We sell servo drives and motors online to small machine builders, and need a brushless AC servo motor with a holding brake and a built-in encoder for feed axes, some of them vertical.
Motors ship singly by parcel, and we expect encoder faults to cause most returns.

1. Output: 1 kW at 2,000 rpm, 4.78 N m continuous, 14.4 N m peak, 3,000 rpm at most, in still air up to 40 °C.
2. Supply: our amplifier gives three-phase 200 V, 6 A continuous and 18 A peak. The brake has 24 V DC, 1 A at most.
3. The shaft tip must carry 980 N radially and 490 N axially.
4. With the power off, the brake holds at least 7 N m.
5. Position: absolute, 17 bits per turn. The encoder gets 5 V, and a cell in the amplifier to keep the turn count.
6. Machine face: 130 mm square flange, 165 across corners; pilot 110 h7, 3 high; four 9 mm holes on a 145 circle, with screws put in from the motor's side.
7. Shaft end: 24 h6 over 50 of its 55 mm; keyway 8 wide, 4 deep, 36 long, 5 from the tip; M8 thread 20 deep.
8. Our cables fit receptacles MS3102A22-23P (power) and MS3102A20-29P (encoder), both facing up.
9. At most 200 mm behind the mounting face, 125 mm from axis to connector top, and 11 kg.
10. IP65, as coolant splashes it.
11. The encoder must be exchangeable with the motor on its machine and the load coupled.
12. It must survive a 0.6 m drop in its carton.
13. We need 10,000 a year at a works cost of about €260. The maker is an electric motor works. Tooling must pay back within two years, and its assemblers can't solder inside a closed housing.

The designer's answer:

**What the shaft asks of everything behind it**

Stations are millimetres behind the mounting face. The amplifier's 6 A and 18 A mean that the winding must give 0.80 N m per ampere when hot. The 980 N at the tip acts 70 mm ahead of the front bearing's centre, and the bearings stand 108 mm apart. The front one therefore carries 980 × 178 / 108 = 1,615 N, and the rear one 635 N.

**Numbered decisions**

1. **The rear bearing sits inside the brake.** The usual order is bearing shield, brake, encoder. That adds the bearing (14 mm), its wave washer (2.2), a wall (about 4) and clearance (about 2), which brings the length to about 200 mm, with no slack. Instead, the rear housing's bearing hub reaches into the brake's 57 mm bore. The motor ends at 178. The price is that the 47 mm bearing must pass through the brake disc, so the disc's spline leaves an opening of 48.6.

2. **Three aluminium housings, held by four long M5 bolts.** Cast iron is stiffer and damps better, but the housings weigh about 1.6 kg in aluminium and would weigh 4.3 kg in iron. That takes the motor to 11.7 kg, over the limit. The middle piece is a sawn 6063 extrusion. A die-cast frame would need a costlier tool and the same bores, so the price aim and the payback rule decide for the extrusion, whose ribs come free.

3. **Channels along the corners, bolts beside them.** The M8 mounting screws and their key need the corners. On the diagonal only 2.4 mm of frame is left outside the stator seat, so the tie bolts stand 15° to one side.

4. **Twelve separately wound stator segments.** A one-piece ring is rounder, but its wire must enter through slot openings of 3 to 4 mm. Single teeth are wound in the open: 31 turns of 1.06 mm wire, four coils in series, in star. At 6 A that is 6.8 A/mm². A ring board joins the coils, and resin buries all joints.

5. **Shrink fit, backed by a key.** The 122.1 mm stator goes into a 122 M7 seat. At 100 °C the aluminium outgrows the steel by about 0.11 mm, against a grip of 0.10 to 0.14 mm. A 6 mm key therefore backs the fit; at peak torque it would see 14.4 / 0.061 = 236 N.

6. **Eight surface magnets under a glass wrap.** The wrap's outside is 77 mm and the stator bore 79, so the gap is 1 mm. At 3,000 rpm a 49.5 g magnet pulls outward with about 170 N, which bond and wrap share. The magnets are crowned to reduce cogging.

7. **A 6206 locates the shaft in front.** With both tip loads at full value its equivalent load is about 1.8 kN. At a rating of 19.5 kN that gives (19.5 / 1.8)³ = 1,270 million turns, or some 10,600 h at 2,000 rpm. A 6205, at 14 kN, would last less than half as long. Rearward thrust passes through a circlip and the bearing to a keeper on three M4 screws, 163 N each. The rear 6204 floats on a wave washer, so heat can lengthen the shaft freely. The C45 shaft sees less than 40 MPa in bending at the inner end of the output keyway. Even a notch factor of 3 makes that only 120 MPa, against a fatigue strength of about 250 MPa.

8. **Springs close the brake, current opens it.** A permanent-magnet brake is shorter, but its release depends on a current held within a band. Six springs of 72 N press a disc with two linings, 93 by 63 mm. At a friction of only 0.25 they hold 2 × 0.25 × 430 × 0.039 = 8.4 N m. With the gap worn from 0.2 to 0.45 mm the springs relax to 403 N, and 7.9 N m remains. The coil takes 0.8 A.

9. **The encoder is a closed module on an Oldham coupling.** A disc fixed straight to the motor shaft saves two bearings, but it could only be aligned on the motor. Here disc, bearings, lamp and board are aligned on the bench. Four M3 screws, reached from behind, release the module. Sprung fingers in the coupling take up backlash. A resolver stands more heat, but 17 bits means steps of 0.0027°, which suits an optical disc better.

10. **Plugs inside the frame, not in the connector block.** The phase header and plug stack 16.5 mm high. Stood upright in the block, they would end 15.5 mm higher and raise the power connector from 111 to 126.5 mm. They mate under a window in the frame instead, and nobody solders inside the motor.

11. **Metal block, moulded encoder cover.** The power connector stands highest and takes the knocks, so its block is die cast. The encoder cover is glass-filled PBT with 3 mm walls: the tool forms its connector seat and screw pilots, and it needs neither machining nor paint. That serves the price aim.

**How the pieces are made**

- Front flange: gravity die cast A356, as its corners are solid, then turned and drilled.
- Rear housing, encoder base, connector block: die cast A380, with draft, and machined only at fits, seats and holes.
- Frame: sawn from its 6063 extrusion, then bored, drilled and milled.
- Laminations: stamped 0.5 mm electrical steel, bonded by their varnish.
- Keeper, brake plate, armature, disc and balance rings: stamped; the brake's friction plates are ground.
- Shaft, brake body and spacers, coupling hub, and the encoder's shaft, spacer and disc hub: turned.
- Brake hub: sintered, then bored.
- Insulators, coupling slider, lamp holder, encoder cover: injection moulded.
- Cover and block gaskets: moulded NBR. Receptacle gaskets: cut from sheet.
- Brake linings: moulded friction compound. Brake springs: coiled. Ring board and encoder board: etched FR4.
- Bought: bearings, oil seal, O-rings, magnets, wire, insulating paper, resin, glass yarn, code disc, lamp, receptacles, plugs, earth lugs, keys, wave washer and fasteners.

**Wires**

Three phase leads and two brake leads run from the power receptacle through the hollow block and the rubber-lined window to two keyed plugs. Two earth leads go to bare seats, one on the frame and one in the block. Ten encoder wires end in a plug on the board, with slack so that it can be reached while the cover is held off.

**Order of assembly**

1. Wind the segments, join them, solder the ring board and pot the ring.
2. Heat the frame to 150 °C, lower in the stator and drop in its key.
3. Build the rotor and balance it; add keeper, front bearing, circlip and flange.
4. Guide the rotor into the stator on a fixture that resists the magnets.
5. Screw the brake into the rear housing, slide both on while turning the shaft until the spline enters, and tighten the tie bolts crosswise. Press in the oil seal.
6. Fit gasket, plugs, earth lugs, block and power receptacle.
7. Fit the calibrated encoder and store its zero.

For service, the encoder comes off alone. Brake and rear housing come off as one, once the encoder, the connector block and the brake's plug are off.

**Check against the brief**

1. Torque, speed and heat: to be tested. Estimates are 5.0 N m at 6 A and 14.7 N m at 18 A when hot, so the peak has only 2% in hand; if it falls short, the stack must be lengthened. The winding should reach 95 to 107 °C.
2. Supply: brake current met, 0.8 A of 1 A. Back EMF at 3,000 rpm is estimated at 164 V of the 200 V, to be tested; the winding's voltage drop under load comes on top and must be worked out.
3. Shaft loads: met by calculation, with 120 of 250 MPa in the shaft and 1.8 kN on a bearing rated at 19.5 kN. Both tip loads at full value all the time would limit the front bearing to about 10,000 h.
4. Brake: met by calculation, 7.9 N m worn against 7 N m; lining friction to be tested.
5. Position: 17-bit disc and contacts for the cell provided. The board's circuit, with its sensor and turn counter, isn't drawn and must be designed before release; function and accuracy to be tested.
6. Machine face: met: 130 mm square, 165 across corners, pilot 109.98 by 3, four 9 mm holes on 145, reached along the corner channels.
7. Shaft end: met: 23.99 mm over 50 of 55, keyway 8 by 4 by 36, 5 from the tip, M8 20 deep.
8. Receptacles: met: 22-23P and 20-29P, both facing up.
9. Size and mass: met, at 178 of 200 mm, 111 of 125 mm and about 9 of 11 kg.
10. IP65: to be tested. The shaft has an oil seal, and every joint that leads inside has a gasket, O-ring, sealing washer or thread sealant. The oil seal's lip is drawn facing the bearing, though, and must be turned outward to keep coolant out.
11. Encoder exchange: met for taking the module off and fitting a new one. The zero must then be stored again, as the coupling engages in two positions; a procedure for doing that with the load coupled is to be worked out and tested.
12. Carton drop: to be tested, once the carton is designed.
13. Cost and payback: not costed; parts, labour and tools must be priced before release. The extruded frame, moulded cover and open-wound teeth serve cost and payback.

A potted stator can't be rewound; it is replaced with its frame.

design.py (build123d, millimetres) builds the pieces and their assembly, and ends with product, the parts list, where each made piece names the folder of its shop programs. Its other words: bodies: what moves as one, the first standing still; joins: how the copies of a body hold; joints: a tree, each at 0 in the pose drawn; after: joints that move first; stops: copies that meet at the end of a range; springs: their two ends; cables: drawn only; order: each copy with the way it comes from, and how far; show: about six seconds of the product at work; stands: false if it is held, hung or bolted down; mounted: what a wall, door or bench holds; in_place: wound, tied or threaded where it sits; carries: the load of its use; yearly: how many are made in a year; spec: the ratings, loads, sizes and flows of such a product; drives: what moves each axis; tools: tool points with their payload; tolerances: datums, sizes and fits that matter, by piece. Part 1 of 3:

FILE: design.py
"""AC servo motor, 1 kW at 2000 rpm, 130 mm flange, with 24 V holding brake and 17-bit absolute encoder.

Round pieces are built along their own z, with y toward the connectors. A name that ends in _AT is a station:
a distance behind the mounting face. A profile is a list of (radius, z).
"""

import math

from build123d import *


# ---- Shop allowances
STOCK, FLANGE_STOCK = 0.5, 1  # on machined faces of pressure die castings, and of the gravity die casting
DRAFT = 1
CORE_DRAFT = 1.5
CAST_R = 0.8  # inside corners of small castings
LEAD_IN, RING_LEAD_IN = 0.5, 1.4  # the second is the length of a 20 degree mouth that an O-ring enters
SLIP, FRAME_SLIP = 0.04, 0.01  # off the diameter of a spigot, and of the two h6 spigots that centre the rotor in the frame
CLEAR = 90  # a radius outside every piece
PITCH = {2.5: 0.45, 3: 0.5, 4: 0.7, 5: 0.8, 8: 1.25}
CLEARANCE_HOLE = {2.5: 2.7, 3: 3.4, 4: 4.5, 5: 5.5}
TAP_DRILL = {2.5: 2.05, 3: 2.5, 4: 3.3, 5: 4.2, 8: 6.8}
TAP_RUN_OUT = 2  # pitches drilled below a blind thread
REAM_STOCK, REAM_RUN_OUT = 0.2, 1  # a reamed hole is drilled so much smaller, and so much deeper

# ---- Standard parts
CAP_HEAD = {3: (5.5, 2.5), 4: (7, 3), 5: (8.5, 4)}  # ISO 4762: across, socket
PAN_HEAD = {2.5: (5, 2.1), 2.9: (5.5, 2.4), 3: (5.6, 2.4), 4: (8, 3.1)}  # ISO 7045, ISO 7049: across, high
SUNK_HEAD_D, COUNTERSINK_D = 8.96, 9.2  # ISO 10642 M4
DOWEL, BOARD_DOWEL, DOWEL_SLIP = (3, 8), (2, 6), 0.03  # ISO 2338: across, long
INSERT_D, INSERT_L = 4, 5  # brass heat-set insert M3
KEY = (14, 6, 6)  # DIN 6885 A: long, wide, high
WASHER = {3: (3.2, 7, 0.5), 4: (4.3, 9, 0.8)}  # ISO 7089: bore, outside, thick
LOCK_WASHER = {3: (3.1, 6.2, 0.8), 4: (4.1, 7.6, 0.9), 5: (5.1, 9.2, 1.2)}  # DIN 127 B
FRONT_BEARING = (30, 62, 16)  # 6206: bore, outside, wide
REAR_BEARING = (20, 47, 14)  # 6204
ENCODER_BEARING = (8, 16, 5)  # 688
FRONT_CIRCLIP = (28.6, 1.5, 3.5, 5)  # DIN 471 30: groove, thick, back, lug
HUB_CIRCLIP = (23.9, 1.2, 3, 4.4)  # DIN 471 25
CIRCLIP_PLAY = 0.1
OIL_SEAL, OIL_SEAL_GRIP = (30, 45, 7), 0.25  # DIN 3760 A, and its oversize
SEALING_WASHER = (4.5, 7, 1)  # bonded seal M4: bore, outside, thick
WAVE_WASHER = (39.2, 46.6, 0.6, 2.2)  # bore, outside, sheet, working height (3.9 free)
CORD, GROOVE_W, GROOVE_DEEP, GROOVE_FROM = 1.5, 2, 1.15, 1.5  # O-rings and their grooves
GASKET_T, GASKET_SET = 1, 0.8  # free, as clamped
GASKET_HOLE = 3.1
TAPPING_D, TAPPING_L, TAPPING_PILOT = 2.9, 9.5, 2.3
BOND_PLAY = 0.02  # on the diameter of a seat that is bonded

# ---- Stations
SHAFT_END_AT = -55
FRAME_AT = 14.5
HOUSING_AT = 100.5
BACK_AT = 134
BASE_AT = 138.5
END_AT = 178
POWER_AT = 77
SIGNAL_AT = 158.5
FRONT_BEARING_AT = 7
STACK_AT = 30
HUB_AT = 96
BRAKE_SEAT_AT = 130
REAR_BEARING_AT = 116
ENCODER_BEARING_AT = 147

# ---- Front flange: 130 square, pilot 110 h7, four holes of 9 on a 145 circle
SIDE = 130
CORNER_D = 165
FLANGE_T = 12
PILOT_D, PILOT_H = 109.98, 3
RECESS_D, RECESS_DEEP = 88, 0.5
MOUNT_PCD, MOUNT_HOLE = 145, 9
STEP_ARM, STEP_R = 42.3, 10.7  # the corner channels of the step behind the plate
FLANGE_FLOOR, FLANGE_BOSS_D, FLANGE_LOBE_D = 3, 70, 10
RIB_COUNT, RIB_T, RIB_TOP = 6, 3.6, 13
RING_RELIEF_D, RING_RELIEF, CIRCLIP_ROOM_D = 52, 0.7, 41.5
SPIGOT_L, SPIGOT_WALL = 5.5, 3
TIE_PCD, TIE_ANGLE, TIE_M, TIE_L, TIE_THREAD = 135, 30, 5, 130, 22
KEEPER_PCD, KEEPER_D, KEEPER_BORE, KEEPER_LOBE_D, KEEPER_T = 70, 71, 53, 12, 4
KEEPER_M, KEEPER_SCREW_L, KEEPER_HEAD_AT, KEEPER_BORE_D, KEEPER_PINCH = 4, 25, 2, 8, 0.3  # at 1 N m they clamp the ring with 3.6 kN

# ---- Frame
ARM, CHANNEL_R = 41.5, 11.5
FLAT_HALF, FLUTE_W, FLUTE_PITCH, FLUTE_COUNT = 23, 3, 6, 3
RIB_DROP, FLUTE_DROP, FLUTE_R = 0.7, 1.9, 0.4  # below the flat
STATOR_SEAT_D, FRONT_SEAT_D, EXTRUDED_BORE, TIE_HOLE = 122, 120, 117.6, 5.8
STATOR_GRIP, STATOR_KEY_AT = 0.1, 60
FRONT_SEAT_BAND, STATOR_SEAT_BAND = (-0.035, 0), (-0.04, 0)  # both M7, as the shrink fit opens the frame's mouths
SEAT_RELIEF_W, SEAT_RELIEF = 1.5, 0.3
WINDOW_AT, WINDOW_L, WINDOW_W, WINDOW_R = 90.5, 10, 25, 3  # for the plugs
GROMMET_WALL, GROMMET_H = 1, 3.7
EARTH_AT, EARTH_Y, EARTH_ANGLE, EARTH_M, EARTH_SCREW_L = 68.8, -14, 38, 4, 6  # the screw's tip stays 0.7 off the stator
LUG_SEAT_D, LUG_SEAT_W, LUG_SEAT_DEEP = 8.6, 6, 0.4  # milled, and left bare of paint

# ---- Rear housing
BAND_L, BAND_HALF, BAND_STEP, LIP_R, BACK_EDGE_R = 3, 64.8, 0.4, 1.8, 1
PAD_HALF, PAD_FLAT, PAD_R = 42.3, 27.7, 3  # the outline that pad, encoder base and cover share
HORN_WALL, HORN_FROM_R, HORN_FROM, HORN_R, HORN_DEEP = 2.4, 62.2, 18.5, 1.2, 29.5  # pockets beside the channels
BRAKE_PILOT_D, BRAKE_PILOT_L, BRAKE_SEAT_D = 113, 3, 94
HUB_TIP_D, HUB_OVERHANG, BACK_POCKET_D = 54, 1, 77
ENCODER_PILOT_D, ENCODER_RING_SEAT_D = 38, 42.2  # the O-ring seals on the face, so the encoder slides home freely
ENCODER_DOWEL, ENCODER_DOWEL_OUT = (35, -24), 3
BRAKE_DOWEL_ANGLE, BRAKE_DOWEL_OUT, BRAKE_DOWEL_HOLE = 210, 2, 3.2
BRAKE_SCREW_PCD, BRAKE_SCREW_ANGLES, BRAKE_M, BRAKE_SCREW_L = 105, (15, 165, 270), 4, 12
ENCODER_PCD, ENCODER_M, ENCODER_SCREW_L, ENCODER_THREAD = 87, 3, 12, 5.6

# ---- Stator: 12 segments, 31 turns of 1.06 wire each, four in series, in star
POLES = 12
SHEET_T, STACK_L = 0.5, 50
STATOR_D, STATOR_BORE, NOTCH_W = STATOR_SEAT_D + STATOR_GRIP, 79, 6.1
TOOTH_W, TIP_W, TIP_X, NECK_X, YOKE_X, SLOT_R = 13, 17.2, 39.7, 41.3, 53.5, 0.3
TONGUE_R, TONGUE_AT_R, TONGUE_PLAY = 1.2, 58.2, 0.03
LINER_T, LINER_PLAY, LINER_FLARE, LINER_R, LINER_GAP = 0.85, 0.02, 0.24, 0.6, 0.3
CAP_T, CHEEK_H, CHEEK_T, INNER_CHEEK_W, OUTER_CHEEK_W = 1.5, 7, 1.5, 21.2, 27.6
COIL_FROM, COIL_TO, COIL_WINDOW, COIL_BUILDS, COIL_R = 42.45, 52.35, 15.3, (3.2, 4.2, 5.2), 1
WIRE_D, TAIL_X, TAIL_Y, TAIL_OUT = 1.1, 47.5, 6, 1
SLOT_PAPER_T, SLOT_PAPER_L, SLOT_PAPER_R = 0.18, 10, 0.4
PHASE_PAPER_T, PHASE_PAPER_L, PHASE_PAPER_FROM, PHASE_PAPER_TO = 0.25, 63, 42, 54
POTTING_BORE, POTTING_PLAY, POTTING_SKIN = 81, 0.4, 1
BOARD_T = 1.6
RING_BOARD_D, RING_BOARD_BORE, TAIL_HOLE = 119, 83, 1.4

# ---- Plugs of the phases and the brake, side by side under the frame's window: wide, high, along the axis
PHASE_X, PHASE_PITCH, PHASE_PAD_Y, PHASE_HOLE, PHASE_PIN_D = 3.5, 4.5, 56.8, 1.6, 1.3
PHASE_HEADER_Y, PHASE_HEADER, PHASE_PLUG, PHASE_PLUG_IN = 54, (14.6, 9, 6), (12.6, 14, 4.2), 6.5
LEAD_X, LEAD_PITCH, LEAD_NOTCH_Y, LEAD_NOTCH_W, LEAD_SLOT_W = -7.8, 2, 51, 6, 8
BRAKE_SOCKET_Y, BRAKE_SOCKET, BRAKE_PLUG, BRAKE_PLUG_IN, BRAKE_SOCKET_WALL = 52.5, (6.6, 8, 5.8), (4.8, 12.5, 2.6), 5, 0.6
KEY_RIB = 1

# ---- Rotor: 8 magnets under a wrap, air gap 1
MAGNETS = 8
CORE_AF, CORE_D, CORE_BORE, CORE_GRIP = 62.4, 69.2, 36, 0.05
CORE_TAB_W, CORE_TAB_H, CORE_KEYWAY_W, CORE_KEYWAY_DEEP, CORE_KEYWAY_FROM = 4, 1.5, 4.1, 1.8, 0.15
MAGNET_W, MAGNET_T, MAGNET_PLAY, WRAP_T = 23.5, 7, 0.1, 0.3
CROWN_R = 18  # the gap widens toward each magnet's edges, which keeps cogging under 1% of the rated torque
BALANCE_D, BALANCE_T = 76, 2

OUTPUT_D, OUTPUT_L = 23.99, 50
KEYWAY_W, KEYWAY_DEEP, KEYWAY_L, KEYWAY_FROM = 8, 4, 36, 5
END_M, END_THREAD, END_CENTRE_D, REAR_CENTRE_D = 8, 20, 10, 3
TRACK_D, JOURNAL_FIT = 29.97, 0.01
COLLAR_D, WAIST_D, HUB_SEAT_D, STUB_D, STUB_L = 39, 32, 25.04, 9.98, 8
STUB_FLAT, STUB_FLAT_L = 0.5, 6.5  # for the set screw
HUB_KEY_DEEP, HUB_KEYWAY_DEEP, HUB_KEYWAY_W = 3.5, 2.8, 6.04  # in the shaft, in the hub

BRAKE_D, BRAKE_BORE, BRAKE_T = BRAKE_PILOT_D - 0.1, 57, 20
COIL_GROOVE_BORE, COIL_GROOVE_D, COIL_GROOVE_DEEP, BRAKE_COIL_L = 69, 93, 15.5, 14.5
AIR_GAP, ARMATURE_T, ARMATURE_D, PLATE_T, PLATE_D = 0.2, 4, 112, 4, 114
DISC_D, DISC_T, LINING_BORE, LINING_T = 93, 2, 63, 1.5
SPLINE_TEETH, SPLINE_ROOT_D, SPLINE_TIP_D, SPLINE_W, SPLINE_R = 12, 48, 54, 6, 0.5  # the rear bearing passes through the disc
SPLINE_PLAY, SPLINE_ROOM, SPLINE_LEAD_IN = 0.08, 0.6, 4  # between the flanks, 0.2 degrees; on the diameters
HUB_L, HUB_BORE = 16, 25
SPRING_PCD, SPRING_COUNT, SPRING_D, SPRING_WIRE, SPRING_FITTED, SPRING_FREE, SPRING_POCKET = 103, 6, 7, 1.2, 14, 18, 7.5
SPACER_PCD, SPACER_ANGLE, SPACER_D, SPACER_BORE, SPACER_PLAY, PLATE_SCREW_L = 102, 75, 8, 4.3, 0.2, 20
PLATE_THREAD, BRAKE_THREAD = 9.5, 8
SCREW_RING_BORE, SCREW_RING_CORD, SCREW_RING_DEEP = 4.5, 1, 0.8  # O-rings round the screws that come from outside

# ---- Oldham coupling
COUPLING_D, COUPLING_BORE, TANG_W, TANG_H, TANG_LEAD_IN, TANG_LEAD_ANGLE = 20, 10, 4, 4.8, 1, 30
SLIDER_D, SLIDER_T, SLIDER_BORE, SLIDER_FLOAT, SLIDER_NOTCH_FROM = 22, 4.8, 4, 0.4, 4.2
SLIDER_CORE_D, SLIDER_CORE = 2, (5, 7)
FINGER_T, FINGER_FROM, FINGER_SLOT, FINGER_PLAY, FINGER_PAD_X, FINGER_PAD_R, FINGER_GRIP = 1, 4.5, 1, 0.3, 9, 0.6, 0.12
SET_SCREW_M, SET_SCREW_L = 3, 5

# ---- Encoder
BASE_T, BASE_R, TAB_HALF, TAB_TOP = 6.5, 0.8, 18.5, 50.7
CHAMBER_D, CHAMBER_BOSS_D, CHAMBER_BOSS_H, BEARING_BOSS_D, LIP_D, LIP_T = 24, 31, 11, 22, 14, 1
RIM_D, RIM_T, RIM_H = 72.2, 2.2, 2  # centres the cover
POST_PCD, POST_ANGLE, POST_D, POST_M, POST_THREAD, BOARD_SCREW_L = 56, 30, 6.5, 2.5, 5.5, 6
DOWEL_POST_ANGLE, DOWEL_POST_D, BOARD_DOWEL_OUT, BOARD_DOWEL_HOLE = 60, 5.5, 2, 2.05
SHROUD_BORE, SHROUD_D, SHROUD_GAP = 48, 53.6, 0.5  # with the board, it shuts the wires out of the disc's room
TRACK_R, LAMP_ANGLE, TOWER_D, TOWER_H, TOWER_CORE_DEEP, LAMP_SLOT_W = 19, 210, 11, 18, 14, 5
LAMP_FLANGE, LAMP_CAN, LAMP_LENS_H, LAMP_LEG, LAMP_PITCH = (5.4, 0.3), (4.7, 4.8), 1.4, (0.45, 3.5), 2.54  # TO-46: across, high
HOLDER_D, HOLDER_L, HOLDER_FLOOR, HOLDER_PLAY, LAMP_SEAT, LEG_CHANNEL_W = 7.5, 7.5, 1, 0.05, 2, 1.2
ENCODER_SPACER_L, HEAD_T, ABUT_D = 2, 2, 10
DISC_HUB_BORE, DISC_HUB_D, DISC_HUB_NECK, DISC_HUB_T, DISC_PILOT_D, DISC_PILOT_L = 6, 22, 1.5, 1.5, 11.7, 2  # the pilot leaves room to centre the disc
CODE_DISC_D, CODE_DISC_BORE, CODE_DISC_T, SENSOR_ROOM = 46, 12, 1, 1.4  # the sensor's face is 0.5 from the tracks
ENCODER_BOARD_D, LAMP_PAD_R, LAMP_PAD_PITCH, LAMP_PAD_HOLE = 66, 30, 2.5, 0.8
HEADER_Y, HEADER, PLUG, PLUG_IN, HEADER_PITCH = 22, (15.8, 4.1, 4.3), (13.8, 5.7, 3), 3, 1.25  # JST GH
COVER_GASKET_W, COVER_GASKET_T, COVER_GASKET_SET, COVER_GASKET_R = 1.3, 1.6, 1.25, 4  # in a groove; the foot lands on the base
DRUM_D, FOOT_T, FOOT_ARM, FOOT_R, COVER_WALL = 78.6, 7.2, 27.5, 1.5, 3
SEAT_HALF, SEAT_TOP, SEAT_UNDER = 19, 59, 51
DUCT_HALF, DUCT_TOP, DUCT_R = 15.3, 47.5, 1.5
CHIMNEY_HALF, CHIMNEY_NARROW, CHIMNEY_FLOOR, CHIMNEY_LIP, SEAT_PILOT_DEEP = 15, 11, 53.5, 2, 7
COVER_M, COVER_SCREW_L, COVER_SCREW_X, COVER_SCREW_Y, COVER_HEAD_D, COVER_HEAD_DEEP = 3, 8, 22.5, 37, 6, 2.7
FOOT_RIM, SEAL_LAND, FOOT_CORE_DEEP, FOOT_PIN_D, FOOT_PIN, INSERT_HOLE_DEEP = 1.7, 2, 4.6, 3, (24.2, 32), 6

# ---- Connector block
BLOCK_H, BLOCK_WALL, BLOCK_R = 21.7, 3, 1.5
BLOCK_FOOT, BLOCK_TOP = (31, 21.3), (27.5, 20.8)  # from the receptacle's centre: forward, and each other way
BLOCK_BOSS_D, BLOCK_M, BLOCK_SCREW_L = 7, 3, 32
BOND_BOSS, BOND_BOSS_D, BOND_BOSS_Z, BOND_ANGLE, BOND_THREAD = (-21, 4), 8, 9.4, -40, 5.5  # the block's own earth screw, on bare metal
BOND_PAD_D, BOND_PAD_HOLE = 5.4, 5.6  # bare pads reach through the gasket and earth the receptacle's shell

# ---- Receptacles: MS3102A22-23P with thread 1-3/8-18 UNEF, MS3102A20-29P with 1-1/4-18 UNEF
POWER = dict(flange=40.4, thick=3, holes=31.8, tall=22.7, thread=34.9, mouth=33, bore=30.6, insert=26, barrel=31.8, pin=2.4, sunk=2.6)
SIGNAL = dict(flange=38, thick=2.7, holes=29.4, tall=21.7, thread=31.7, mouth=30.2, bore=27.8, insert=22, barrel=28.6, pin=1.6, sunk=3)
SHELL_PITCH, SHELL_CORNER, SHELL_HOLE, INSERT_DEEP, BARREL_L, CUP_L, BARREL_PLAY = 1.41, 4, 3.2, 14.5, 5, 4, 1
PIN_COLLAR, PIN_COLLAR_L = 0.8, 3  # holds a contact in the insert
POWER_PIN_R, POWER_PIN_ANGLE = 7.8, 141.5
SIGNAL_OUTER_R, SIGNAL_INNER_R = 8.8, 4.2
SIGNAL_WAYS = "SRCDABFGMN"
SIGNAL_DROPS, SIGNAL_STAGGER = (4, 5, 2, 2, 4, 7, 4, 4, 4, 4), 4  # their leads cross at several depths, and hang in two rows
LUG_HOLE, LUG_W, LUG_T, LUG_REACH, LUG_TUBE, LUG_BORE = 4.3, 8, 1, 14, 4.2, 2.6
POWER_LEAD_D = 1.9  # 1.25 mm2 in ETFE

# ---- Sizes that follow from these
HALF = SIDE / 2
FRAME_L = HOUSING_AT - FRAME_AT
BACK, PAD = BACK_AT - HOUSING_AT, BASE_AT - HOUSING_AT
BRAKE_SEAT = BRAKE_SEAT_AT - HOUSING_AT
SHEETS = round(STACK_L / SHEET_T)
STACK_END_AT = STACK_AT + STACK_L
STACK_MIDDLE_AT = STACK_AT + STACK_L / 2
NOTCH_X = HALF - KEY[2]
RING_BOARD_AT = STACK_END_AT + CHEEK_H
PHASE_HEADER_AT = RING_BOARD_AT + BOARD_T
PHASE_PLUG_AT, PHASE_PLUG_Y = PHASE_HEADER_AT + PHASE_HEADER[2] / 2, PHASE_HEADER_Y + PHASE_HEADER[1] / 2 - PHASE_PLUG_IN
KEEPER_AT = FRONT_BEARING_AT + FRONT_BEARING[2]
KEEPER_SEAT_AT = KEEPER_HEAD_AT + SEALING_WASHER[2]
SEAL_AT = RECESS_DEEP - PILOT_H
CORE_SEAT_D = CORE_BORE + CORE_GRIP
MAGNET_R = CORE_AF / 2 + MAGNET_T
BRAKE_AT = BRAKE_SEAT_AT - BRAKE_T
ARMATURE_AT = BRAKE_AT - AIR_GAP - ARMATURE_T
DISC_AT = ARMATURE_AT - LINING_T - DISC_T
SPACER_AT = DISC_AT - LINING_T
SPACER_L = BRAKE_AT - SPACER_AT
PLATE_AT = SPACER_AT - PLATE_T
BRAKE_PLUG_AT, BRAKE_PLUG_Y = PLATE_AT - BRAKE_SOCKET[2] + BRAKE_SOCKET_WALL + BRAKE_PLUG[2] / 2, BRAKE_SOCKET_Y + BRAKE_SOCKET[1] / 2 - BRAKE_PLUG_IN
SPRING_POCKET_DEEP = SPRING_FITTED - AIR_GAP
SCREW_RING_SEAT_D = SCREW_RING_BORE + 2 * SCREW_RING_CORD
HUB_KEY_AT = HUB_AT + HUB_L / 2
WAVE_AT = REAR_BEARING_AT + REAR_BEARING[2]
COUPLING_AT = WAVE_AT + LEAD_IN
SLIDER_AT = COUPLING_AT + STUB_L + SLIDER_FLOAT
SPINDLE_AT = SLIDER_AT + SLIDER_T + SLIDER_FLOAT
DISC_HUB_AT = ENCODER_BEARING_AT + 2 * ENCODER_BEARING[2] + ENCODER_SPACER_L
CODE_DISC_AT = DISC_HUB_AT + DISC_HUB_NECK + DISC_HUB_T
ENCODER_BOARD_AT = CODE_DISC_AT + CODE_DISC_T + SENSOR_ROOM
POST_H = ENCODER_BOARD_AT - BASE_AT
LAMP_AT = BASE_AT + TOWER_H - LAMP_SEAT
COVER_AT = BASE_AT + BASE_T
COVER_L, SEAT_FROM, SEAT_CENTRE = END_AT - COVER_AT, BASE_AT - COVER_AT, SIGNAL_AT - COVER_AT
BLOCK_Z = SIDE + GASKET_SET
POWER_Z = BLOCK_Z + BLOCK_H + GASKET_SET
CUP_Z = POWER_Z - BARREL_L - CUP_L
SIGNAL_Z = HALF + SEAT_TOP + GASKET_SET
UP = (Align.CENTER, Align.CENTER, Align.MIN)


def polar(radius, angle):
    return radius * math.cos(math.radians(angle)), radius * math.sin(math.radians(angle))


def on_circle(diameter, count, first=0):
    return [polar(diameter / 2, first + 360 * k / count) for k in range(count)]


def corners(x, y):
    return [(x, y), (-x, y), (-x, -y), (x, -y)]


MOUNT_HOLES = on_circle(MOUNT_PCD, 4, 45)
TIE_HOLES = on_circle(TIE_PCD, 4, TIE_ANGLE)
KEEPER_HOLES = on_circle(KEEPER_PCD, 3, 90)
BRAKE_HOLES = [polar(BRAKE_SCREW_PCD / 2, a) for a in BRAKE_SCREW_ANGLES]
SPRING_HOLES = on_circle(SPRING_PCD, SPRING_COUNT)
SPACER_HOLES = on_circle(SPACER_PCD, 3, SPACER_ANGLE)
BRAKE_DOWEL = polar(BRAKE_SCREW_PCD / 2, BRAKE_DOWEL_ANGLE)
LEAD_NOTCH = ((LEAD_X, LEAD_NOTCH_Y), 90, LEAD_NOTCH_W)
PHASE_PADS = {phase: (PHASE_X + k * PHASE_PITCH, PHASE_PAD_Y) for phase, k in (("U", -1), ("V", 1), ("W", 0))}
ENCODER_HOLES = on_circle(ENCODER_PCD, 4, 45)
COVER_HOLES = corners(COVER_SCREW_X, COVER_SCREW_Y)
POSTS, DOWEL_POSTS = on_circle(POST_PCD, 3, POST_ANGLE), on_circle(POST_PCD, 2, DOWEL_POST_ANGLE)
LAMP = polar(TRACK_R, LAMP_ANGLE)
LAMP_PADS = [polar(LAMP_PAD_R, LAMP_ANGLE + s * math.degrees(LAMP_PAD_PITCH / 2 / LAMP_PAD_R)) for s in (-1, 1)]
POWER_HOLES = corners(POWER["holes"] / 2, POWER["holes"] / 2)
SIGNAL_HOLES = corners(SIGNAL["holes"] / 2, SIGNAL["holes"] / 2)
POLE_ANGLES = [360 * k / POLES for k in range(POLES)]
TAIL_R, TAIL_ANGLE = math.hypot(TAIL_X, TAIL_Y), math.degrees(math.atan2(TAIL_Y, TAIL_X))
POWER_PINS = [polar(POWER_PIN_R, POWER_PIN_ANGLE - 360 * k / 7) for k in range(7)] + [(0, 0)]  # A to G, H
SIGNAL_CAVITIES = [polar(SIGNAL_OUTER_R, 180 - 30 * k) for k in range(12)] + [polar(SIGNAL_INNER_R, a) for a in (180, 115, 52, -52, -115)]
SIGNAL_PINS = [SIGNAL_CAVITIES["ABCDEFGHJKLMNPRST".index(letter)] for letter in SIGNAL_WAYS]


# ---- Profiles of turned faces
def spigot(bore, face, way, slip=SLIP):
    """From its shoulder to its tip: a spigot for that bore, with a 20 degree lead-in."""
    r = (bore - slip) / 2
    return [(r, face), (r, face + way * (SPIGOT_L - 0.8)), (r - 0.3, face + way * SPIGOT_L)]


def groove(bore, face, way):
    """Root radius, and from and to along the axis, of the O-ring groove in that spigot."""
    return bore / 2 - GROOVE_DEEP, *sorted((face + way * GROOVE_FROM, face + way * (GROOVE_FROM + GROOVE_W)))


def mouth(diameter, z, way, size=LEAD_IN):
    """The chamfered mouth of a bore that runs from z in that direction."""
    return [(diameter / 2 + size, z), (diameter / 2, z + way * size)]


def ring_mouth(diameter, z, way):
    """The mouth of a bore that an O-ring enters."""
    return [(diameter / 2 + LEAD_IN, z), (diameter / 2, z + way * RING_LEAD_IN)]


def nose(diameter, z, way, size=LEAD_IN):
    """The chamfered end of a round that runs from z in that direction."""
    return [(diameter / 2 - size, z), (diameter / 2, z + way * size)]


FLANGE_BOSS_END, FRONT_SEAT_BORE = KEEPER_AT - KEEPER_PINCH, FRONT_BEARING[1] + 0.01  # J6
SEAL_FLOOR = SEAL_AT + OIL_SEAL[2]
FLANGE_PILOT = [*nose(PILOT_D, -PILOT_H, 1), (PILOT_D / 2, 0)]
FLANGE_SEAL_BORE = [(RECESS_D / 2 + RECESS_DEEP, -PILOT_H), (RECESS_D / 2, SEAL_AT), *mouth(OIL_SEAL[1], SEAL_AT, 1), (OIL_SEAL[1] / 2, SEAL_FLOOR), (CIRCLIP_ROOM_D / 2 - 1, SEAL_FLOOR)]
FLANGE_BEARING_BORE = [*mouth(FRONT_SEAT_BORE, FLANGE_BOSS_END, -1), (FRONT_SEAT_BORE / 2, FRONT_BEARING_AT), (CIRCLIP_ROOM_D / 2 - 1, FRONT_BEARING_AT)]
SPIGOT_LAND = GROOVE_FROM + GROOVE_W + 0.5  # from a spigot's shoulder to the land that centres it
FLANGE_SPIGOT, FLANGE_GROOVE = spigot(FRONT_SEAT_D, FRAME_AT, 1, FRAME_SLIP), groove(FRONT_SEAT_D, FRAME_AT, 1)

STATOR_STOP = STACK_AT - FRAME_AT
FRAME_BORE = [*ring_mouth(STATOR_SEAT_D, FRAME_L, -1), (STATOR_SEAT_D / 2, STATOR_STOP), (FRONT_SEAT_D / 2, STATOR_STOP), *ring_mouth(FRONT_SEAT_D, 0, 1)[::-1]]

HUB_TIP, WAVE_SEAT = REAR_BEARING_AT - HUB_OVERHANG - HOUSING_AT, WAVE_AT + WAVE_WASHER[3] - HOUSING_AT
REAR_SEAT_D = REAR_BEARING[1] + 0.02  # H7: the outer ring slides
HOUSING_SPIGOT, HOUSING_GROOVE = spigot(STATOR_SEAT_D, 0, -1, FRAME_SLIP), groove(STATOR_SEAT_D, 0, -1)
HOUSING_BRAKE_SEAT = [*mouth(BRAKE_PILOT_D, BRAKE_SEAT - BRAKE_PILOT_L, 1, 0.3), (BRAKE_PILOT_D / 2, BRAKE_SEAT), (BRAKE_SEAT_D / 2 - STOCK, BRAKE_SEAT)]
HOUSING_RING_SEAT = [(ENCODER_RING_SEAT_D / 2, PAD), (ENCODER_RING_SEAT_D / 2, PAD - GROOVE_DEEP), *mouth(ENCODER_PILOT_D, PAD - GROOVE_DEEP, -1, 0.3)]
HOUSING_BORE = [*mouth(REAR_SEAT_D, HUB_TIP, 1), (REAR_SEAT_D / 2, WAVE_SEAT), (ENCODER_PILOT_D / 2, WAVE_SEAT), *HOUSING_RING_SEAT[::-1]]
HUB_NOSE = [(SPLINE_ROOT_D / 2 - LEAD_IN, HUB_L), (SPLINE_TIP_D / 2 + LEAD_IN, HUB_L - SPLINE_LEAD_IN)]

LIP_FROM, CHAMBER_DEEP = DISC_HUB_AT - BASE_AT, ENCODER_BEARING_AT - BASE_AT - 0.3
ENCODER_SEAT_D = ENCODER_BEARING[1] + BOND_PLAY
BASE_SPIGOT = spigot(ENCODER_PILOT_D, 0, -1)
BASE_BORE = [*mouth(CHAMBER_D, -SPIGOT_L, 1), (CHAMBER_D / 2, CHAMBER_DEEP), *mouth(ENCODER_SEAT_D, CHAMBER_DEEP, 1, 0.3),
             (ENCODER_SEAT_D / 2, LIP_FROM), (LIP_D / 2, LIP_FROM), (LIP_D / 2, LIP_FROM + LIP_T)]

SHOULDER_AT, COLLAR_END_AT, KNURL_END_AT = SHAFT_END_AT + OUTPUT_L, STACK_AT - BALANCE_T, STACK_END_AT + BALANCE_T + 2
CORE_KEYWAY_L = KNURL_END_AT + CORE_KEYWAY_W - COLLAR_END_AT  # it runs out toward the rear
CORE_KEYWAY_AT = COLLAR_END_AT + CORE_KEYWAY_FROM + CORE_KEYWAY_L / 2
FRONT_JOURNAL_D, REAR_JOURNAL_D = FRONT_BEARING[0] + JOURNAL_FIT, REAR_BEARING[0] + JOURNAL_FIT  # k5
FRONT_CLIP_GROOVE = (FRONT_CIRCLIP[0] / 2, FRONT_BEARING_AT - FRONT_CIRCLIP[1] - CIRCLIP_PLAY, FRONT_BEARING_AT)
HUB_CLIP_GROOVE = (HUB_CIRCLIP[0] / 2, HUB_AT + HUB_L, HUB_AT + HUB_L + HUB_CIRCLIP[1] + CIRCLIP_PLAY)
CORE_RELIEF = (CORE_SEAT_D / 2 - 0.5, COLLAR_END_AT, COLLAR_END_AT + 1.3)
SHAFT_FRONT = [*nose(OUTPUT_D, SHAFT_END_AT, 1, 1), (OUTPUT_D / 2, SHOULDER_AT), (TRACK_D / 2 - 0.8, SHOULDER_AT), (TRACK_D / 2, SHOULDER_AT + 2), (TRACK_D / 2, FRONT_BEARING_AT - 1),
               (FRONT_JOURNAL_D / 2, FRONT_BEARING_AT - 0.5), (FRONT_JOURNAL_D / 2, KEEPER_AT), *nose(COLLAR_D, KEEPER_AT, 1)]
SHAFT_REAR = [*nose(STUB_D, COUPLING_AT + STUB_L, -1), (STUB_D / 2, COUPLING_AT), *nose(REAR_JOURNAL_D, COUPLING_AT, -1), (REAR_JOURNAL_D / 2, REAR_BEARING_AT),
              *nose(HUB_SEAT_D, REAR_BEARING_AT, -1), (HUB_SEAT_D / 2, HUB_AT), *nose(WAIST_D, HUB_AT, -1), (WAIST_D / 2, KNURL_END_AT),
              *nose(CORE_SEAT_D, KNURL_END_AT, -1, 1), (CORE_SEAT_D / 2, COLLAR_END_AT), (COLLAR_D / 2, COLLAR_END_AT)]

SPINDLE_JOURNAL_D, SPINDLE_D = ENCODER_BEARING[0] - BOND_PLAY, DISC_HUB_BORE - BOND_PLAY
SPINDLE_SHOULDER, SPINDLE_STEP, SPINDLE_L = ENCODER_BEARING_AT - SPINDLE_AT, DISC_HUB_AT - SPINDLE_AT - 0.3, CODE_DISC_AT + DISC_PILOT_L - SPINDLE_AT
SPINDLE = [*nose(SPINDLE_D, SPINDLE_L, -1, 0.3), (SPINDLE_D / 2, SPINDLE_STEP), *nose(SPINDLE_JOURNAL_D, SPINDLE_STEP, -1, 0.3), (SPINDLE_JOURNAL_D / 2, SPINDLE_SHOULDER),
           (ABUT_D / 2, SPINDLE_SHOULDER), (ABUT_D / 2, HEAD_T), (COUPLING_D / 2, HEAD_T), (COUPLING_D / 2, 0)]
DISC_SEAT = DISC_HUB_NECK + DISC_HUB_T
DISC_HUB_BACK = [*nose(DISC_PILOT_D, DISC_SEAT + DISC_PILOT_L, -1, 0.3), (DISC_PILOT_D / 2, DISC_SEAT), (DISC_HUB_D / 2, DISC_SEAT), (DISC_HUB_D / 2, DISC_HUB_NECK)]
DISC_HUB_FRONT = [(ABUT_D / 2, 0), (ABUT_D / 2, DISC_HUB_NECK)]


# ---- Sketches and cutters that several pieces use
def half_section(points):
    with BuildSketch(Plane.XZ) as section:
        with BuildLine():
            Polyline(*points, close=True)
        make_face()
    return section.sketch


def band(inner, start, end, outer=CLEAR):
    return half_section([(inner, start), (outer, start), (outer, end), (inner, end)])


def rounds(diameter, z, places=((0, 0),)):
    with BuildSketch(Plane.XY.offset(z)) as circles:
        with Locations(*places):
            Circle(diameter / 2)
    return circles.sketch


def annulus(outside, bore, z=0):
    with BuildSketch(Plane.XY.offset(z)) as ring:
        Circle(outside / 2)
        Circle(bore / 2, mode=Mode.SUBTRACT)
    return ring.sketch


def slope(length, angle=DRAFT):
    return length * math.tan(math.radians(angle))


def tapped_holes(m, thread, z, way, places):
    """Blind tapped holes that run from z in that direction."""
    with BuildPart() as holes:
        extrude(rounds(m, z, places), way * thread)
        extrude(rounds(TAP_DRILL[m], z, places), way * (thread + TAP_RUN_OUT * PITCH[m]))
    return holes.part


def reamed_holes(diameter, deep, z, way, places):
    """Blind holes for dowels."""
    with BuildPart() as holes:
        extrude(rounds(diameter, z, places), way * deep)
        extrude(rounds(round(diameter - REAM_STOCK, 1), z, places), way * (deep + REAM_RUN_OUT))
    return holes.part


def lug_seat(x):
    """The room of the frame's earth lug, whose screw stands at x."""
    with BuildSketch() as seat:
        with Locations(Location((x, EARTH_Y), EARTH_ANGLE)):
            Circle(LUG_SEAT_D / 2)
            with Locations((LUG_REACH / 2, 0)):
                SlotCenterToCenter(LUG_REACH, LUG_SEAT_W)
    return seat.sketch


def cross_outline(half, arm, z):
    """The body's section: a square with a channel along each corner, for the mounting screws and their key."""
    with BuildSketch(Plane.XY.offset(z)) as outline:
        Rectangle(2 * half, 2 * arm)
        Rectangle(2 * arm, 2 * half)
        fillet(outline.vertices().filter_by(lambda v: abs(abs(v.X) - abs(v.Y)) > 1 and min(abs(v.X), abs(v.Y)) > 1), LIP_R)
        fillet(outline.vertices().filter_by(lambda v: abs(abs(v.X) - abs(v.Y)) < 0.1), CHANNEL_R)
    return outline.sketch


def horn_pockets(z):
    """Between the bore and the channels."""
    with BuildSketch() as pocket:
        Rectangle(BAND_HALF - HORN_WALL, ARM - HORN_WALL, align=(Align.MIN, Align.MIN))
        Circle(HORN_FROM_R, mode=Mode.SUBTRACT)
        Rectangle(CLEAR, HORN_FROM, align=(Align.MIN, Align.MIN), mode=Mode.SUBTRACT)
        fillet(pocket.vertices(), HORN_R)
    with BuildSketch(Plane.XY.offset(z)) as pockets:
        with PolarLocations(0, 4):
            add(pocket.sketch)
        mirror(about=Plane.XZ)
    return pockets.sketch


def pad_outline(z, radius, tab=False):
    with BuildSketch(Plane.XY.offset(z)) as outline:
        Rectangle(2 * PAD_HALF, 2 * PAD_HALF)
        Rectangle(math.sqrt(2) * (PAD_HALF + PAD_FLAT), math.sqrt(2) * (PAD_HALF + PAD_FLAT), rotation=45, mode=Mode.INTERSECT)
        if tab:
            Rectangle(2 * TAB_HALF, TAB_TOP, align=(Align.CENTER, Align.MIN))
        fillet(outline.vertices(), radius)
    return outline.sketch


# ---- Housings
def front_flange_casting():
    top = FRAME_AT + SPIGOT_L + FLANGE_STOCK
    with BuildPart() as casting:
        with BuildSketch(Plane.XY.offset(-FLANGE_STOCK)) as plate:
            Rectangle(SIDE, SIDE)
            Circle(CORNER_D / 2, mode=Mode.INTERSECT)
            fillet(plate.vertices(), 2)
        extrude(amount=FRAME_AT + 2 * FLANGE_STOCK, taper=DRAFT)
        for z, grow in ((FLANGE_T, 0), (FRAME_AT + FLANGE_STOCK, slope(FRAME_AT + FLANGE_STOCK - FLANGE_T, 3))):
            with BuildSketch(Plane.XY.offset(z)):
                with Locations(corners(HALF, HALF)[0]):
                    RectangleRounded(2 * (HALF - STEP_ARM + grow), 2 * (HALF - STEP_ARM + grow), STEP_R + grow)
        channel = loft(mode=Mode.PRIVATE)
        with PolarLocations(0, 4):
            add(channel, mode=Mode.SUBTRACT)
        extrude(rounds(PILOT_D + 3 * FLANGE_STOCK, -FLANGE_STOCK), -PILOT_H, taper=3)
        extrude(rounds(FRONT_SEAT_D + 3 * FLANGE_STOCK, FRAME_AT + FLANGE_STOCK), SPIGOT_L, taper=2)

        # The room for the end windings, the bearing boss in it, and ribs between the two
        room = FRONT_SEAT_D / 2 - SPIGOT_WALL
        revolve(half_section([(0, FLANGE_FLOOR), (room - slope(top - FLANGE_FLOOR, CORE_DRAFT), FLANGE_FLOOR), (room, top), (0, top)]), Axis.Z, mode=Mode.SUBTRACT)
        boss_h = FLANGE_BOSS_END + FLANGE_STOCK - FLANGE_FLOOR
        with BuildSketch(Plane.XY.offset(FLANGE_FLOOR)) as boss:
            Circle(FLANGE_BOSS_D / 2 + slope(boss_h, CORE_DRAFT))
            with Locations(*KEEPER_HOLES):
                Circle(FLANGE_LOBE_D / 2 + slope(boss_h, CORE_DRAFT))
            fillet(boss.vertices().filter_by(lambda v: abs(v.Y) > 1), 2)
        extrude(amount=boss_h, taper=CORE_DRAFT)
        fillet(casting.edges().filter_by_position(Axis.Z, FLANGE_FLOOR, FLANGE_FLOOR), 1.5)
        with BuildSketch(Plane.XY.offset(FLANGE_FLOOR)):
            with PolarLocations((FLANGE_BOSS_D / 2 + room) / 2, RIB_COUNT, 90):
                Rectangle(room - FLANGE_BOSS_D / 2 + 2, RIB_T)
        extrude(amount=RIB_TOP - FLANGE_FLOOR, taper=2)

        seal, clip, seat, relief = OIL_SEAL[1] / 2 - FLANGE_STOCK, CIRCLIP_ROOM_D / 2, FRONT_BEARING[1] / 2 - FLANGE_STOCK, FRONT_BEARING_AT - RING_RELIEF
        revolve(half_section([(0, -PILOT_H - FLANGE_STOCK), (seal, -PILOT_H - FLANGE_STOCK), (seal - 0.3, SEAL_FLOOR - FLANGE_STOCK), (clip - 0.2, SEAL_FLOOR - FLANGE_STOCK), (clip, relief),
                              (RING_RELIEF_D / 2, relief), (RING_RELIEF_D / 2 + 0.3, FRONT_BEARING_AT + FLANGE_STOCK), (seat - 0.4, FRONT_BEARING_AT + FLANGE_STOCK),
                              (seat + 0.1, FLANGE_BOSS_END + FLANGE_STOCK), (0, FLANGE_BOSS_END + FLANGE_STOCK)]), Axis.Z, mode=Mode.SUBTRACT)
        extrude(rounds(MOUNT_HOLE - 2 * FLANGE_STOCK, FLANGE_T, MOUNT_HOLES), -FLANGE_T - FLANGE_STOCK, taper=CORE_DRAFT, mode=Mode.SUBTRACT)
    return casting.part


def make_front_flange():
    past_boss = FLANGE_BOSS_D / 2 + FLANGE_LOBE_D
    with BuildPart() as flange:
        add(front_flange_casting())
        revolve(half_section([*FLANGE_SEAL_BORE[::-1], *FLANGE_PILOT, (CLEAR, 0), (CLEAR, FRAME_AT), *FLANGE_SPIGOT, (past_boss, FRAME_AT + SPIGOT_L),
                              (past_boss, FLANGE_BOSS_END), *FLANGE_BEARING_BORE]), Axis.Z, mode=Mode.INTERSECT)
        revolve(band(*FLANGE_GROOVE), Axis.Z, mode=Mode.SUBTRACT)
        extrude(rounds(MOUNT_HOLE, 0, MOUNT_HOLES), FRAME_AT, mode=Mode.SUBTRACT)
        extrude(rounds(TIE_M, 0, TIE_HOLES), FRAME_AT, mode=Mode.SUBTRACT)
        extrude(rounds(CLEARANCE_HOLE[KEEPER_M], KEEPER_HEAD_AT, KEEPER_HOLES), KEEPER_AT, mode=Mode.SUBTRACT)
        extrude(rounds(KEEPER_BORE_D, SEAL_AT, KEEPER_HOLES), KEEPER_SEAT_AT - SEAL_AT, mode=Mode.SUBTRACT)
    return flange.part


def frame_section():
    """The extrusion: on each side a flat between fluted shoulders."""
    shoulder = [(FLAT_HALF, HALF)]
    for k in range(FLUTE_COUNT):
        x = FLAT_HALF + k * FLUTE_PITCH
        shoulder += [(x, HALF - FLUTE_DROP), (x + FLUTE_W, HALF - FLUTE_DROP), (x + FLUTE_W, HALF - RIB_DROP), (x + FLUTE_PITCH, HALF - RIB_DROP)]
    shoulder[-1] = (ARM, HALF - RIB_DROP)
    quarter = [(y, x) for x, y in shoulder] + [(ARM, ARM)] + shoulder[::-1]
    with BuildSketch() as section:
        Polygon(*[p for c, s in ((1, 0), (0, 1), (-1, 0), (0, -1)) for p in ((c * x - s * y, s * x + c * y) for x, y in quarter)], align=None)
        fillet(section.vertices().filter_by(lambda v: abs(abs(v.X) - abs(v.Y)) > 1), FLUTE_R)
        fillet(section.vertices().filter_by(lambda v: abs(abs(v.X) - abs(v.Y)) < 0.1), CHANNEL_R)
        Circle(EXTRUDED_BORE / 2, mode=Mode.SUBTRACT)
    return section.sketch


def make_frame():
    top = Plane(origin=(0, HALF, -FRAME_AT), x_dir=(0, 0, 1), z_dir=(0, 1, 0))  # x is the station
    with BuildPart() as frame:
        extrude(frame_section(), FRAME_L)
        revolve(half_section([*FRAME_BORE, (0, 0), (0, FRAME_L)]), Axis.Z, mode=Mode.SUBTRACT)
        extrude(rounds(STATOR_SEAT_D + 2 * SEAT_RELIEF, STATOR_STOP), SEAT_RELIEF_W, mode=Mode.SUBTRACT)
        extrude(rounds(TIE_HOLE, 0, TIE_HOLES), FRAME_L, mode=Mode.SUBTRACT)
        with BuildSketch(top):
            add(lug_seat(EARTH_AT))
        extrude(amount=-LUG_SEAT_DEEP, mode=Mode.SUBTRACT)
        with BuildSketch(top):
            with Locations((STATOR_KEY_AT, 0)):
                SlotOverall(*KEY[:2])
            with Locations((WINDOW_AT, 0)):
                RectangleRounded(WINDOW_L, WINDOW_W, WINDOW_R)
            with Locations(*[(POWER_AT + x, y) for x, y in POWER_HOLES]):
                Circle(BLOCK_M / 2)
            with Locations((EARTH_AT, EARTH_Y)):
                Circle(EARTH_M / 2)
        extrude(amount=-10, mode=Mode.SUBTRACT)
    return frame.part


def rear_housing_casting():
    front = -SPIGOT_L - STOCK
    with BuildPart() as casting:
        extrude(cross_outline(BAND_HALF - BAND_STEP, ARM - BAND_STEP, BAND_L), BACK - BAND_L, taper=DRAFT)
        fillet(casting.edges().group_by(Axis.Z)[-1], BACK_EDGE_R)
        extrude(cross_outline(BAND_HALF, ARM, -STOCK), BAND_L + STOCK, taper=DRAFT)
        extrude(pad_outline(BACK, PAD_R), PAD - BACK + STOCK, taper=2)
        fillet(casting.faces().filter_by(Plane.XY).filter_by_position(Axis.Z, BACK, BACK)[0].inner_wires()[0].edges(), CAST_R)
        extrude(rounds(STATOR_SEAT_D + 3 * STOCK, -STOCK), -SPIGOT_L, taper=2)

        # The brake's room, with its seat, and the bearing hub that stands inside the brake
        room, pilot, pilot_from = STATOR_SEAT_D / 2 - SPIGOT_WALL, BRAKE_PILOT_D / 2 - STOCK, BRAKE_SEAT - BRAKE_PILOT_L
        tip, floor = HUB_TIP - STOCK, BRAKE_SEAT + STOCK
        revolve(half_section([(0, front), (room, front), (room - slope(pilot_from - front, 1.3), pilot_from), (pilot, pilot_from), (pilot - 0.2, BRAKE_SEAT - STOCK),
                              (BRAKE_SEAT_D / 2 + 1, BRAKE_SEAT - STOCK), (BRAKE_SEAT_D / 2, floor), (BACK_POCKET_D / 2 + 0.3, floor), (BACK_POCKET_D / 2, BACK),
                              (HUB_TIP_D / 2 + slope(BACK - tip, 2), BACK), (HUB_TIP_D / 2, tip), (0, tip)]), Axis.Z, mode=Mode.SUBTRACT)
        fillet(casting.edges().filter_by(GeomType.CIRCLE).filter_by(lambda e: e.is_closed).filter_by_position(Axis.Z, BACK, BACK), 1.5)
        seat, pilot = REAR_SEAT_D / 2 - STOCK, ENCODER_PILOT_D / 2 - STOCK
        revolve(half_section([(0, tip), (seat + 0.1, tip), (seat - 0.4, WAVE_SEAT - STOCK), (pilot, WAVE_SEAT - STOCK), (pilot - 0.3, PAD + STOCK), (0, PAD + STOCK)]), Axis.Z, mode=Mode.SUBTRACT)
        extrude(horn_pockets(-STOCK), HORN_DEEP, taper=CORE_DRAFT, mode=Mode.SUBTRACT)
    return casting.part


def make_rear_housing():
    past_hub = BACK_POCKET_D / 2
    with BuildPart() as housing:
        add(rear_housing_casting())
        revolve(half_section([*HOUSING_BORE, (CLEAR, PAD), (CLEAR, 0), *HOUSING_SPIGOT, (past_hub, -SPIGOT_L), (past_hub, HUB_TIP)]), Axis.Z, mode=Mode.INTERSECT)
        revolve(half_section([*HOUSING_BRAKE_SEAT, (HOUSING_BRAKE_SEAT[-1][0], HOUSING_BRAKE_SEAT[0][1])]), Axis.Z, mode=Mode.SUBTRACT)
        revolve(band(*HOUSING_GROOVE), Axis.Z, mode=Mode.SUBTRACT)
        extrude(rounds(CLEARANCE_HOLE[TIE_M], BACK, TIE_HOLES), -BACK, mode=Mode.SUBTRACT)
        extrude(rounds(CLEARANCE_HOLE[BRAKE_M], BACK, BRAKE_HOLES), BRAKE_SEAT - BACK, mode=Mode.SUBTRACT)
        add(tapped_holes(ENCODER_M, ENCODER_THREAD, PAD, -1, ENCODER_HOLES), mode=Mode.SUBTRACT)
        add(reamed_holes(DOWEL[0], DOWEL[1] - ENCODER_DOWEL_OUT, PAD, -1, [ENCODER_DOWEL]), mode=Mode.SUBTRACT)
        extrude(rounds(BRAKE_DOWEL_HOLE, BRAKE_SEAT, [BRAKE_DOWEL]), BRAKE_DOWEL_OUT + LEAD_IN, mode=Mode.SUBTRACT)
    return housing.part


def make_keeper():
    with BuildPart() as keeper:
        with BuildSketch() as outline:
            Circle(KEEPER_D / 2)
            with Locations(*KEEPER_HOLES):
                Circle(KEEPER_LOBE_D / 2)
            Circle(STATOR_BORE / 2 + 0.5, mode=Mode.INTERSECT)
            fillet(outline.vertices().filter_by(lambda v: abs(v.Y) > 1), 2)
            Circle(KEEPER_BORE / 2, mode=Mode.SUBTRACT)
        extrude(amount=KEEPER_T)
        extrude(rounds(KEEPER_M, 0, KEEPER_HOLES), KEEPER_T, mode=Mode.SUBTRACT)
    return keeper.part

# ---- Stator
def make_stator_lamination():
    """One tooth with its share of the yoke; x is radial. The winder grips the notch in its back, and the frame's key enters that of the top segment."""
    half = 180 / POLES
    with BuildPart() as lamination:
        with BuildSketch() as outline:
            add(annulus(STATOR_D, STATOR_BORE))
            Polygon((0, 0), polar(CLEAR, -half), polar(CLEAR, half), align=None, mode=Mode.INTERSECT)
            for s in (1, -1):
                slot = [(0, TIP_W / 2), (TIP_X, TIP_W / 2), (NECK_X, TOOTH_W / 2), (YOKE_X, TOOTH_W / 2), (YOKE_X, HALF), (0, HALF)]
                Polygon(*[(x, s * y) for x, y in slot][::s], align=None, mode=Mode.SUBTRACT)
            fillet(outline.vertices(), SLOT_R)
            with Locations((NOTCH_X + NOTCH_W / 2, 0)):
                Rectangle(NOTCH_W, NOTCH_W, mode=Mode.SUBTRACT)
            with Locations(polar(TONGUE_AT_R, half)):
                Circle(TONGUE_R)
            with Locations(polar(TONGUE_AT_R, -half)):
                Circle(TONGUE_R + TONGUE_PLAY, mode=Mode.SUBTRACT)
        extrude(amount=SHEET_T)
    return lamination.part


def slot_liner(z, flare):
    """The channel that lines half a slot, leaning away from the iron by flare."""
    near, far, side = NECK_X + LINER_PLAY + flare, YOKE_X - LINER_PLAY - flare, TOOTH_W / 2 + LINER_PLAY + flare
    inner, outer = INNER_CHEEK_W / 2 + flare, OUTER_CHEEK_W / 2 + flare
    with BuildSketch(Plane.XY.offset(z)) as liner:
        Polygon((near, inner), (near, side), (far, side), (far, outer), (far - LINER_T, outer), (far - LINER_T, side + LINER_T),
                (near + LINER_T, side + LINER_T), (near + LINER_T, inner), align=None)
        fillet(liner.vertices().group_by(Axis.Y)[0], LINER_R)
    return liner.sketch


def make_insulator():
    """Half a bobbin: its cap lies on the stack's end at z = 0, and its liners reach to the stack's middle."""
    near, far, side = NECK_X + LINER_PLAY + LINER_T, YOKE_X - LINER_PLAY - LINER_T, TOOTH_W / 2 + LINER_PLAY + LINER_T
    with BuildPart() as insulator:
        with BuildSketch():
            with Locations(((near + far) / 2, 0)):
                Rectangle(far - near + CHEEK_T, 2 * side)
        extrude(amount=-CAP_T)
        fillet(insulator.edges().filter_by(Axis.X).group_by(Axis.Z)[0], COIL_R)
        for x, width in ((near - CHEEK_T / 2, INNER_CHEEK_W), (far + CHEEK_T / 2, OUTER_CHEEK_W)):
            with BuildSketch():
                with Locations((x, 0)):
                    Rectangle(CHEEK_T, width)
            extrude(amount=-CHEEK_H, taper=DRAFT)
        liner = loft([slot_liner(0, 0), slot_liner(STACK_L / 2 - LINER_GAP, LINER_FLARE)], ruled=True)
        mirror(liner, Plane.XZ)
    return insulator.part


def make_slot_paper():
    """It lies under the ends of two insulators, and closes the gap between them on tooth, tip and yoke; z = 0 is the stack's middle."""
    with BuildPart() as paper:
        with BuildSketch():
            for inset, mode in ((0, Mode.ADD), (SLOT_PAPER_T, Mode.SUBTRACT)):
                with Locations(((NECK_X + YOKE_X) / 2, TOOTH_W / 2 + inset)):
                    RectangleRounded(YOKE_X - NECK_X - 2 * inset, TOOTH_W, SLOT_PAPER_R - inset, align=(Align.CENTER, Align.MIN), mode=mode)
            Polygon((NECK_X - 1, 0), (YOKE_X + 1, 0), (YOKE_X + 1, OUTER_CHEEK_W / 2), (TAIL_X, OUTER_CHEEK_W / 2), (TAIL_X, INNER_CHEEK_W / 2), (NECK_X - 1, INNER_CHEEK_W / 2),
                    align=None, mode=Mode.INTERSECT)
        extrude(amount=SLOT_PAPER_L / 2, both=True)
    return paper.part


def make_phase_paper():
    """It stands in the middle of a slot, between two coils."""
    with BuildPart() as paper:
        with Locations((PHASE_PAPER_FROM, 0)):
            Box(PHASE_PAPER_TO - PHASE_PAPER_FROM, PHASE_PAPER_T, PHASE_PAPER_L, align=(Align.MIN, Align.CENTER, Align.CENTER))
    return paper.part


def make_coil():
    """The winding of one tooth, in steps that fill the slot, with its two ends; z = 0 is the stack's middle."""
    length, step = STACK_L + 2 * CAP_T, (COIL_TO - COIL_FROM) / len(COIL_BUILDS)
    with BuildPart() as coil:
        for k, build in enumerate(COIL_BUILDS):
            with BuildSketch(Plane.YZ.offset(COIL_FROM + k * step)):
                RectangleRounded(COIL_WINDOW + 2 * build, length + 2 * build, COIL_R + build)
                RectangleRounded(COIL_WINDOW, length, COIL_R, mode=Mode.SUBTRACT)
            extrude(amount=step)
        extrude(rounds(WIRE_D, length / 2 + 1, [(TAIL_X, TAIL_Y), (TAIL_X, -TAIL_Y)]), CHEEK_H - CAP_T - 1 + BOARD_T + TAIL_OUT)
    return coil.part


def make_ring_board():
    with BuildPart() as board:
        extrude(annulus(RING_BOARD_D, RING_BOARD_BORE), BOARD_T)
        extrude(rounds(TAIL_HOLE, 0, [polar(TAIL_R, a + s * TAIL_ANGLE) for a in POLE_ANGLES for s in (-1, 1)]), BOARD_T, mode=Mode.SUBTRACT)
        extrude(rounds(PHASE_HOLE, 0, PHASE_PADS.values()), BOARD_T, mode=Mode.SUBTRACT)
    return board.part


def potted_end(seat, start, end, insulator_place):
    """The resin round one end of the winding; z is the station. The resin that joins the ends through the slots isn't drawn"""
    middle = Pos(0, 0, STACK_MIDDLE_AT)
    with BuildPart() as potting:
        extrude(annulus(seat - POTTING_PLAY, POTTING_BORE, start), end - start)
        for embedded in (insulator_place * make_insulator(), middle * make_coil(), middle * Rot(0, 0, 180 / POLES) * make_phase_paper()):
            with PolarLocations(0, POLES):
                add(embedded, mode=Mode.SUBTRACT)
    return potting.part


def make_front_potting():
    return potted_end(FRONT_SEAT_D, STACK_AT - CHEEK_H - POTTING_SKIN, STACK_AT, Pos(0, 0, STACK_AT))


def make_rear_potting():
    """It buries the ring board and all its joints, out of reach of the brake's dust, and leaves the header's mouth free."""
    with BuildPart() as potting:
        add(potted_end(STATOR_SEAT_D, STACK_END_AT, PHASE_HEADER_AT + TAIL_OUT + POTTING_SKIN, Pos(0, 0, STACK_END_AT) * FORWARD))
        extrude(annulus(RING_BOARD_D, RING_BOARD_BORE, RING_BOARD_AT), BOARD_T, mode=Mode.SUBTRACT)
        extrude(rounds(PHASE_PIN_D, RING_BOARD_AT, PHASE_PADS.values()), -TAIL_OUT, mode=Mode.SUBTRACT)
        with Locations((PHASE_X, PHASE_HEADER_Y + PHASE_HEADER[1] / 2, PHASE_HEADER_AT)):
            Box(PHASE_HEADER[0], 2 * PHASE_HEADER[1], PHASE_HEADER[2], align=UP, mode=Mode.SUBTRACT)
    return potting.part


# ---- Rotor
def make_shaft():
    """z is the station. The seal's track is hardened. The core's seat is knurled, and drawn without the crests"""
    rear = COUPLING_AT + STUB_L
    with BuildPart() as shaft:
        revolve(half_section([(0, SHAFT_END_AT), *SHAFT_FRONT, *SHAFT_REAR[::-1], (0, rear)]), Axis.Z)
        for cut in (FRONT_CLIP_GROOVE, HUB_CLIP_GROOVE, CORE_RELIEF):
            revolve(band(*cut), Axis.Z, mode=Mode.SUBTRACT)
        for seat, deep, length, width, at in ((OUTPUT_D, KEYWAY_DEEP, KEYWAY_L, KEYWAY_W, SHAFT_END_AT + KEYWAY_FROM + KEYWAY_L / 2),
                                              (HUB_SEAT_D, HUB_KEY_DEEP, KEY[0], KEY[1], HUB_KEY_AT),
                                              (CORE_SEAT_D, CORE_KEYWAY_DEEP, CORE_KEYWAY_L, CORE_KEYWAY_W, CORE_KEYWAY_AT)):
            with BuildSketch(Plane(origin=(0, seat / 2, at), x_dir=(0, 0, 1), z_dir=(0, 1, 0))):
                SlotOverall(length, width)
            extrude(amount=-deep, mode=Mode.SUBTRACT)
        with Locations((0, STUB_D / 2 - STUB_FLAT, rear)):
            Box(STUB_D, STUB_D, STUB_FLAT_L, align=(Align.CENTER, Align.MIN, Align.MAX), mode=Mode.SUBTRACT)
        add(tapped_holes(END_M, END_THREAD, SHAFT_END_AT, 1, [(0, 0)]), mode=Mode.SUBTRACT)
        revolve(half_section([(0, SHAFT_END_AT), (END_CENTRE_D / 2, SHAFT_END_AT), (0, SHAFT_END_AT + END_CENTRE_D / 2)]), Axis.Z, mode=Mode.SUBTRACT)
        revolve(half_section([(0, rear), (REAR_CENTRE_D / 2, rear), (0, rear - slope(REAR_CENTRE_D / 2, 60))]), Axis.Z, mode=Mode.SUBTRACT)
    return shaft.part


def make_rotor_lamination():
    """Its tab lines the sheets up while they are bonded into a pack, and then runs in the shaft's keyway."""
    with BuildPart() as lamination:
        with BuildSketch():
            add(annulus(CORE_D, CORE_BORE))
            with Locations((0, CORE_BORE / 2)):
                RectangleRounded(CORE_TAB_W, 2 * CORE_TAB_H, SLOT_R)
            with PolarLocations(CORE_AF / 2 + MAGNET_T / 2, MAGNETS):
                RectangleRounded(MAGNET_T, MAGNET_W + 2 * MAGNET_PLAY, SLOT_R, mode=Mode.SUBTRACT)
        extrude(amount=SHEET_T)
    return lamination.part
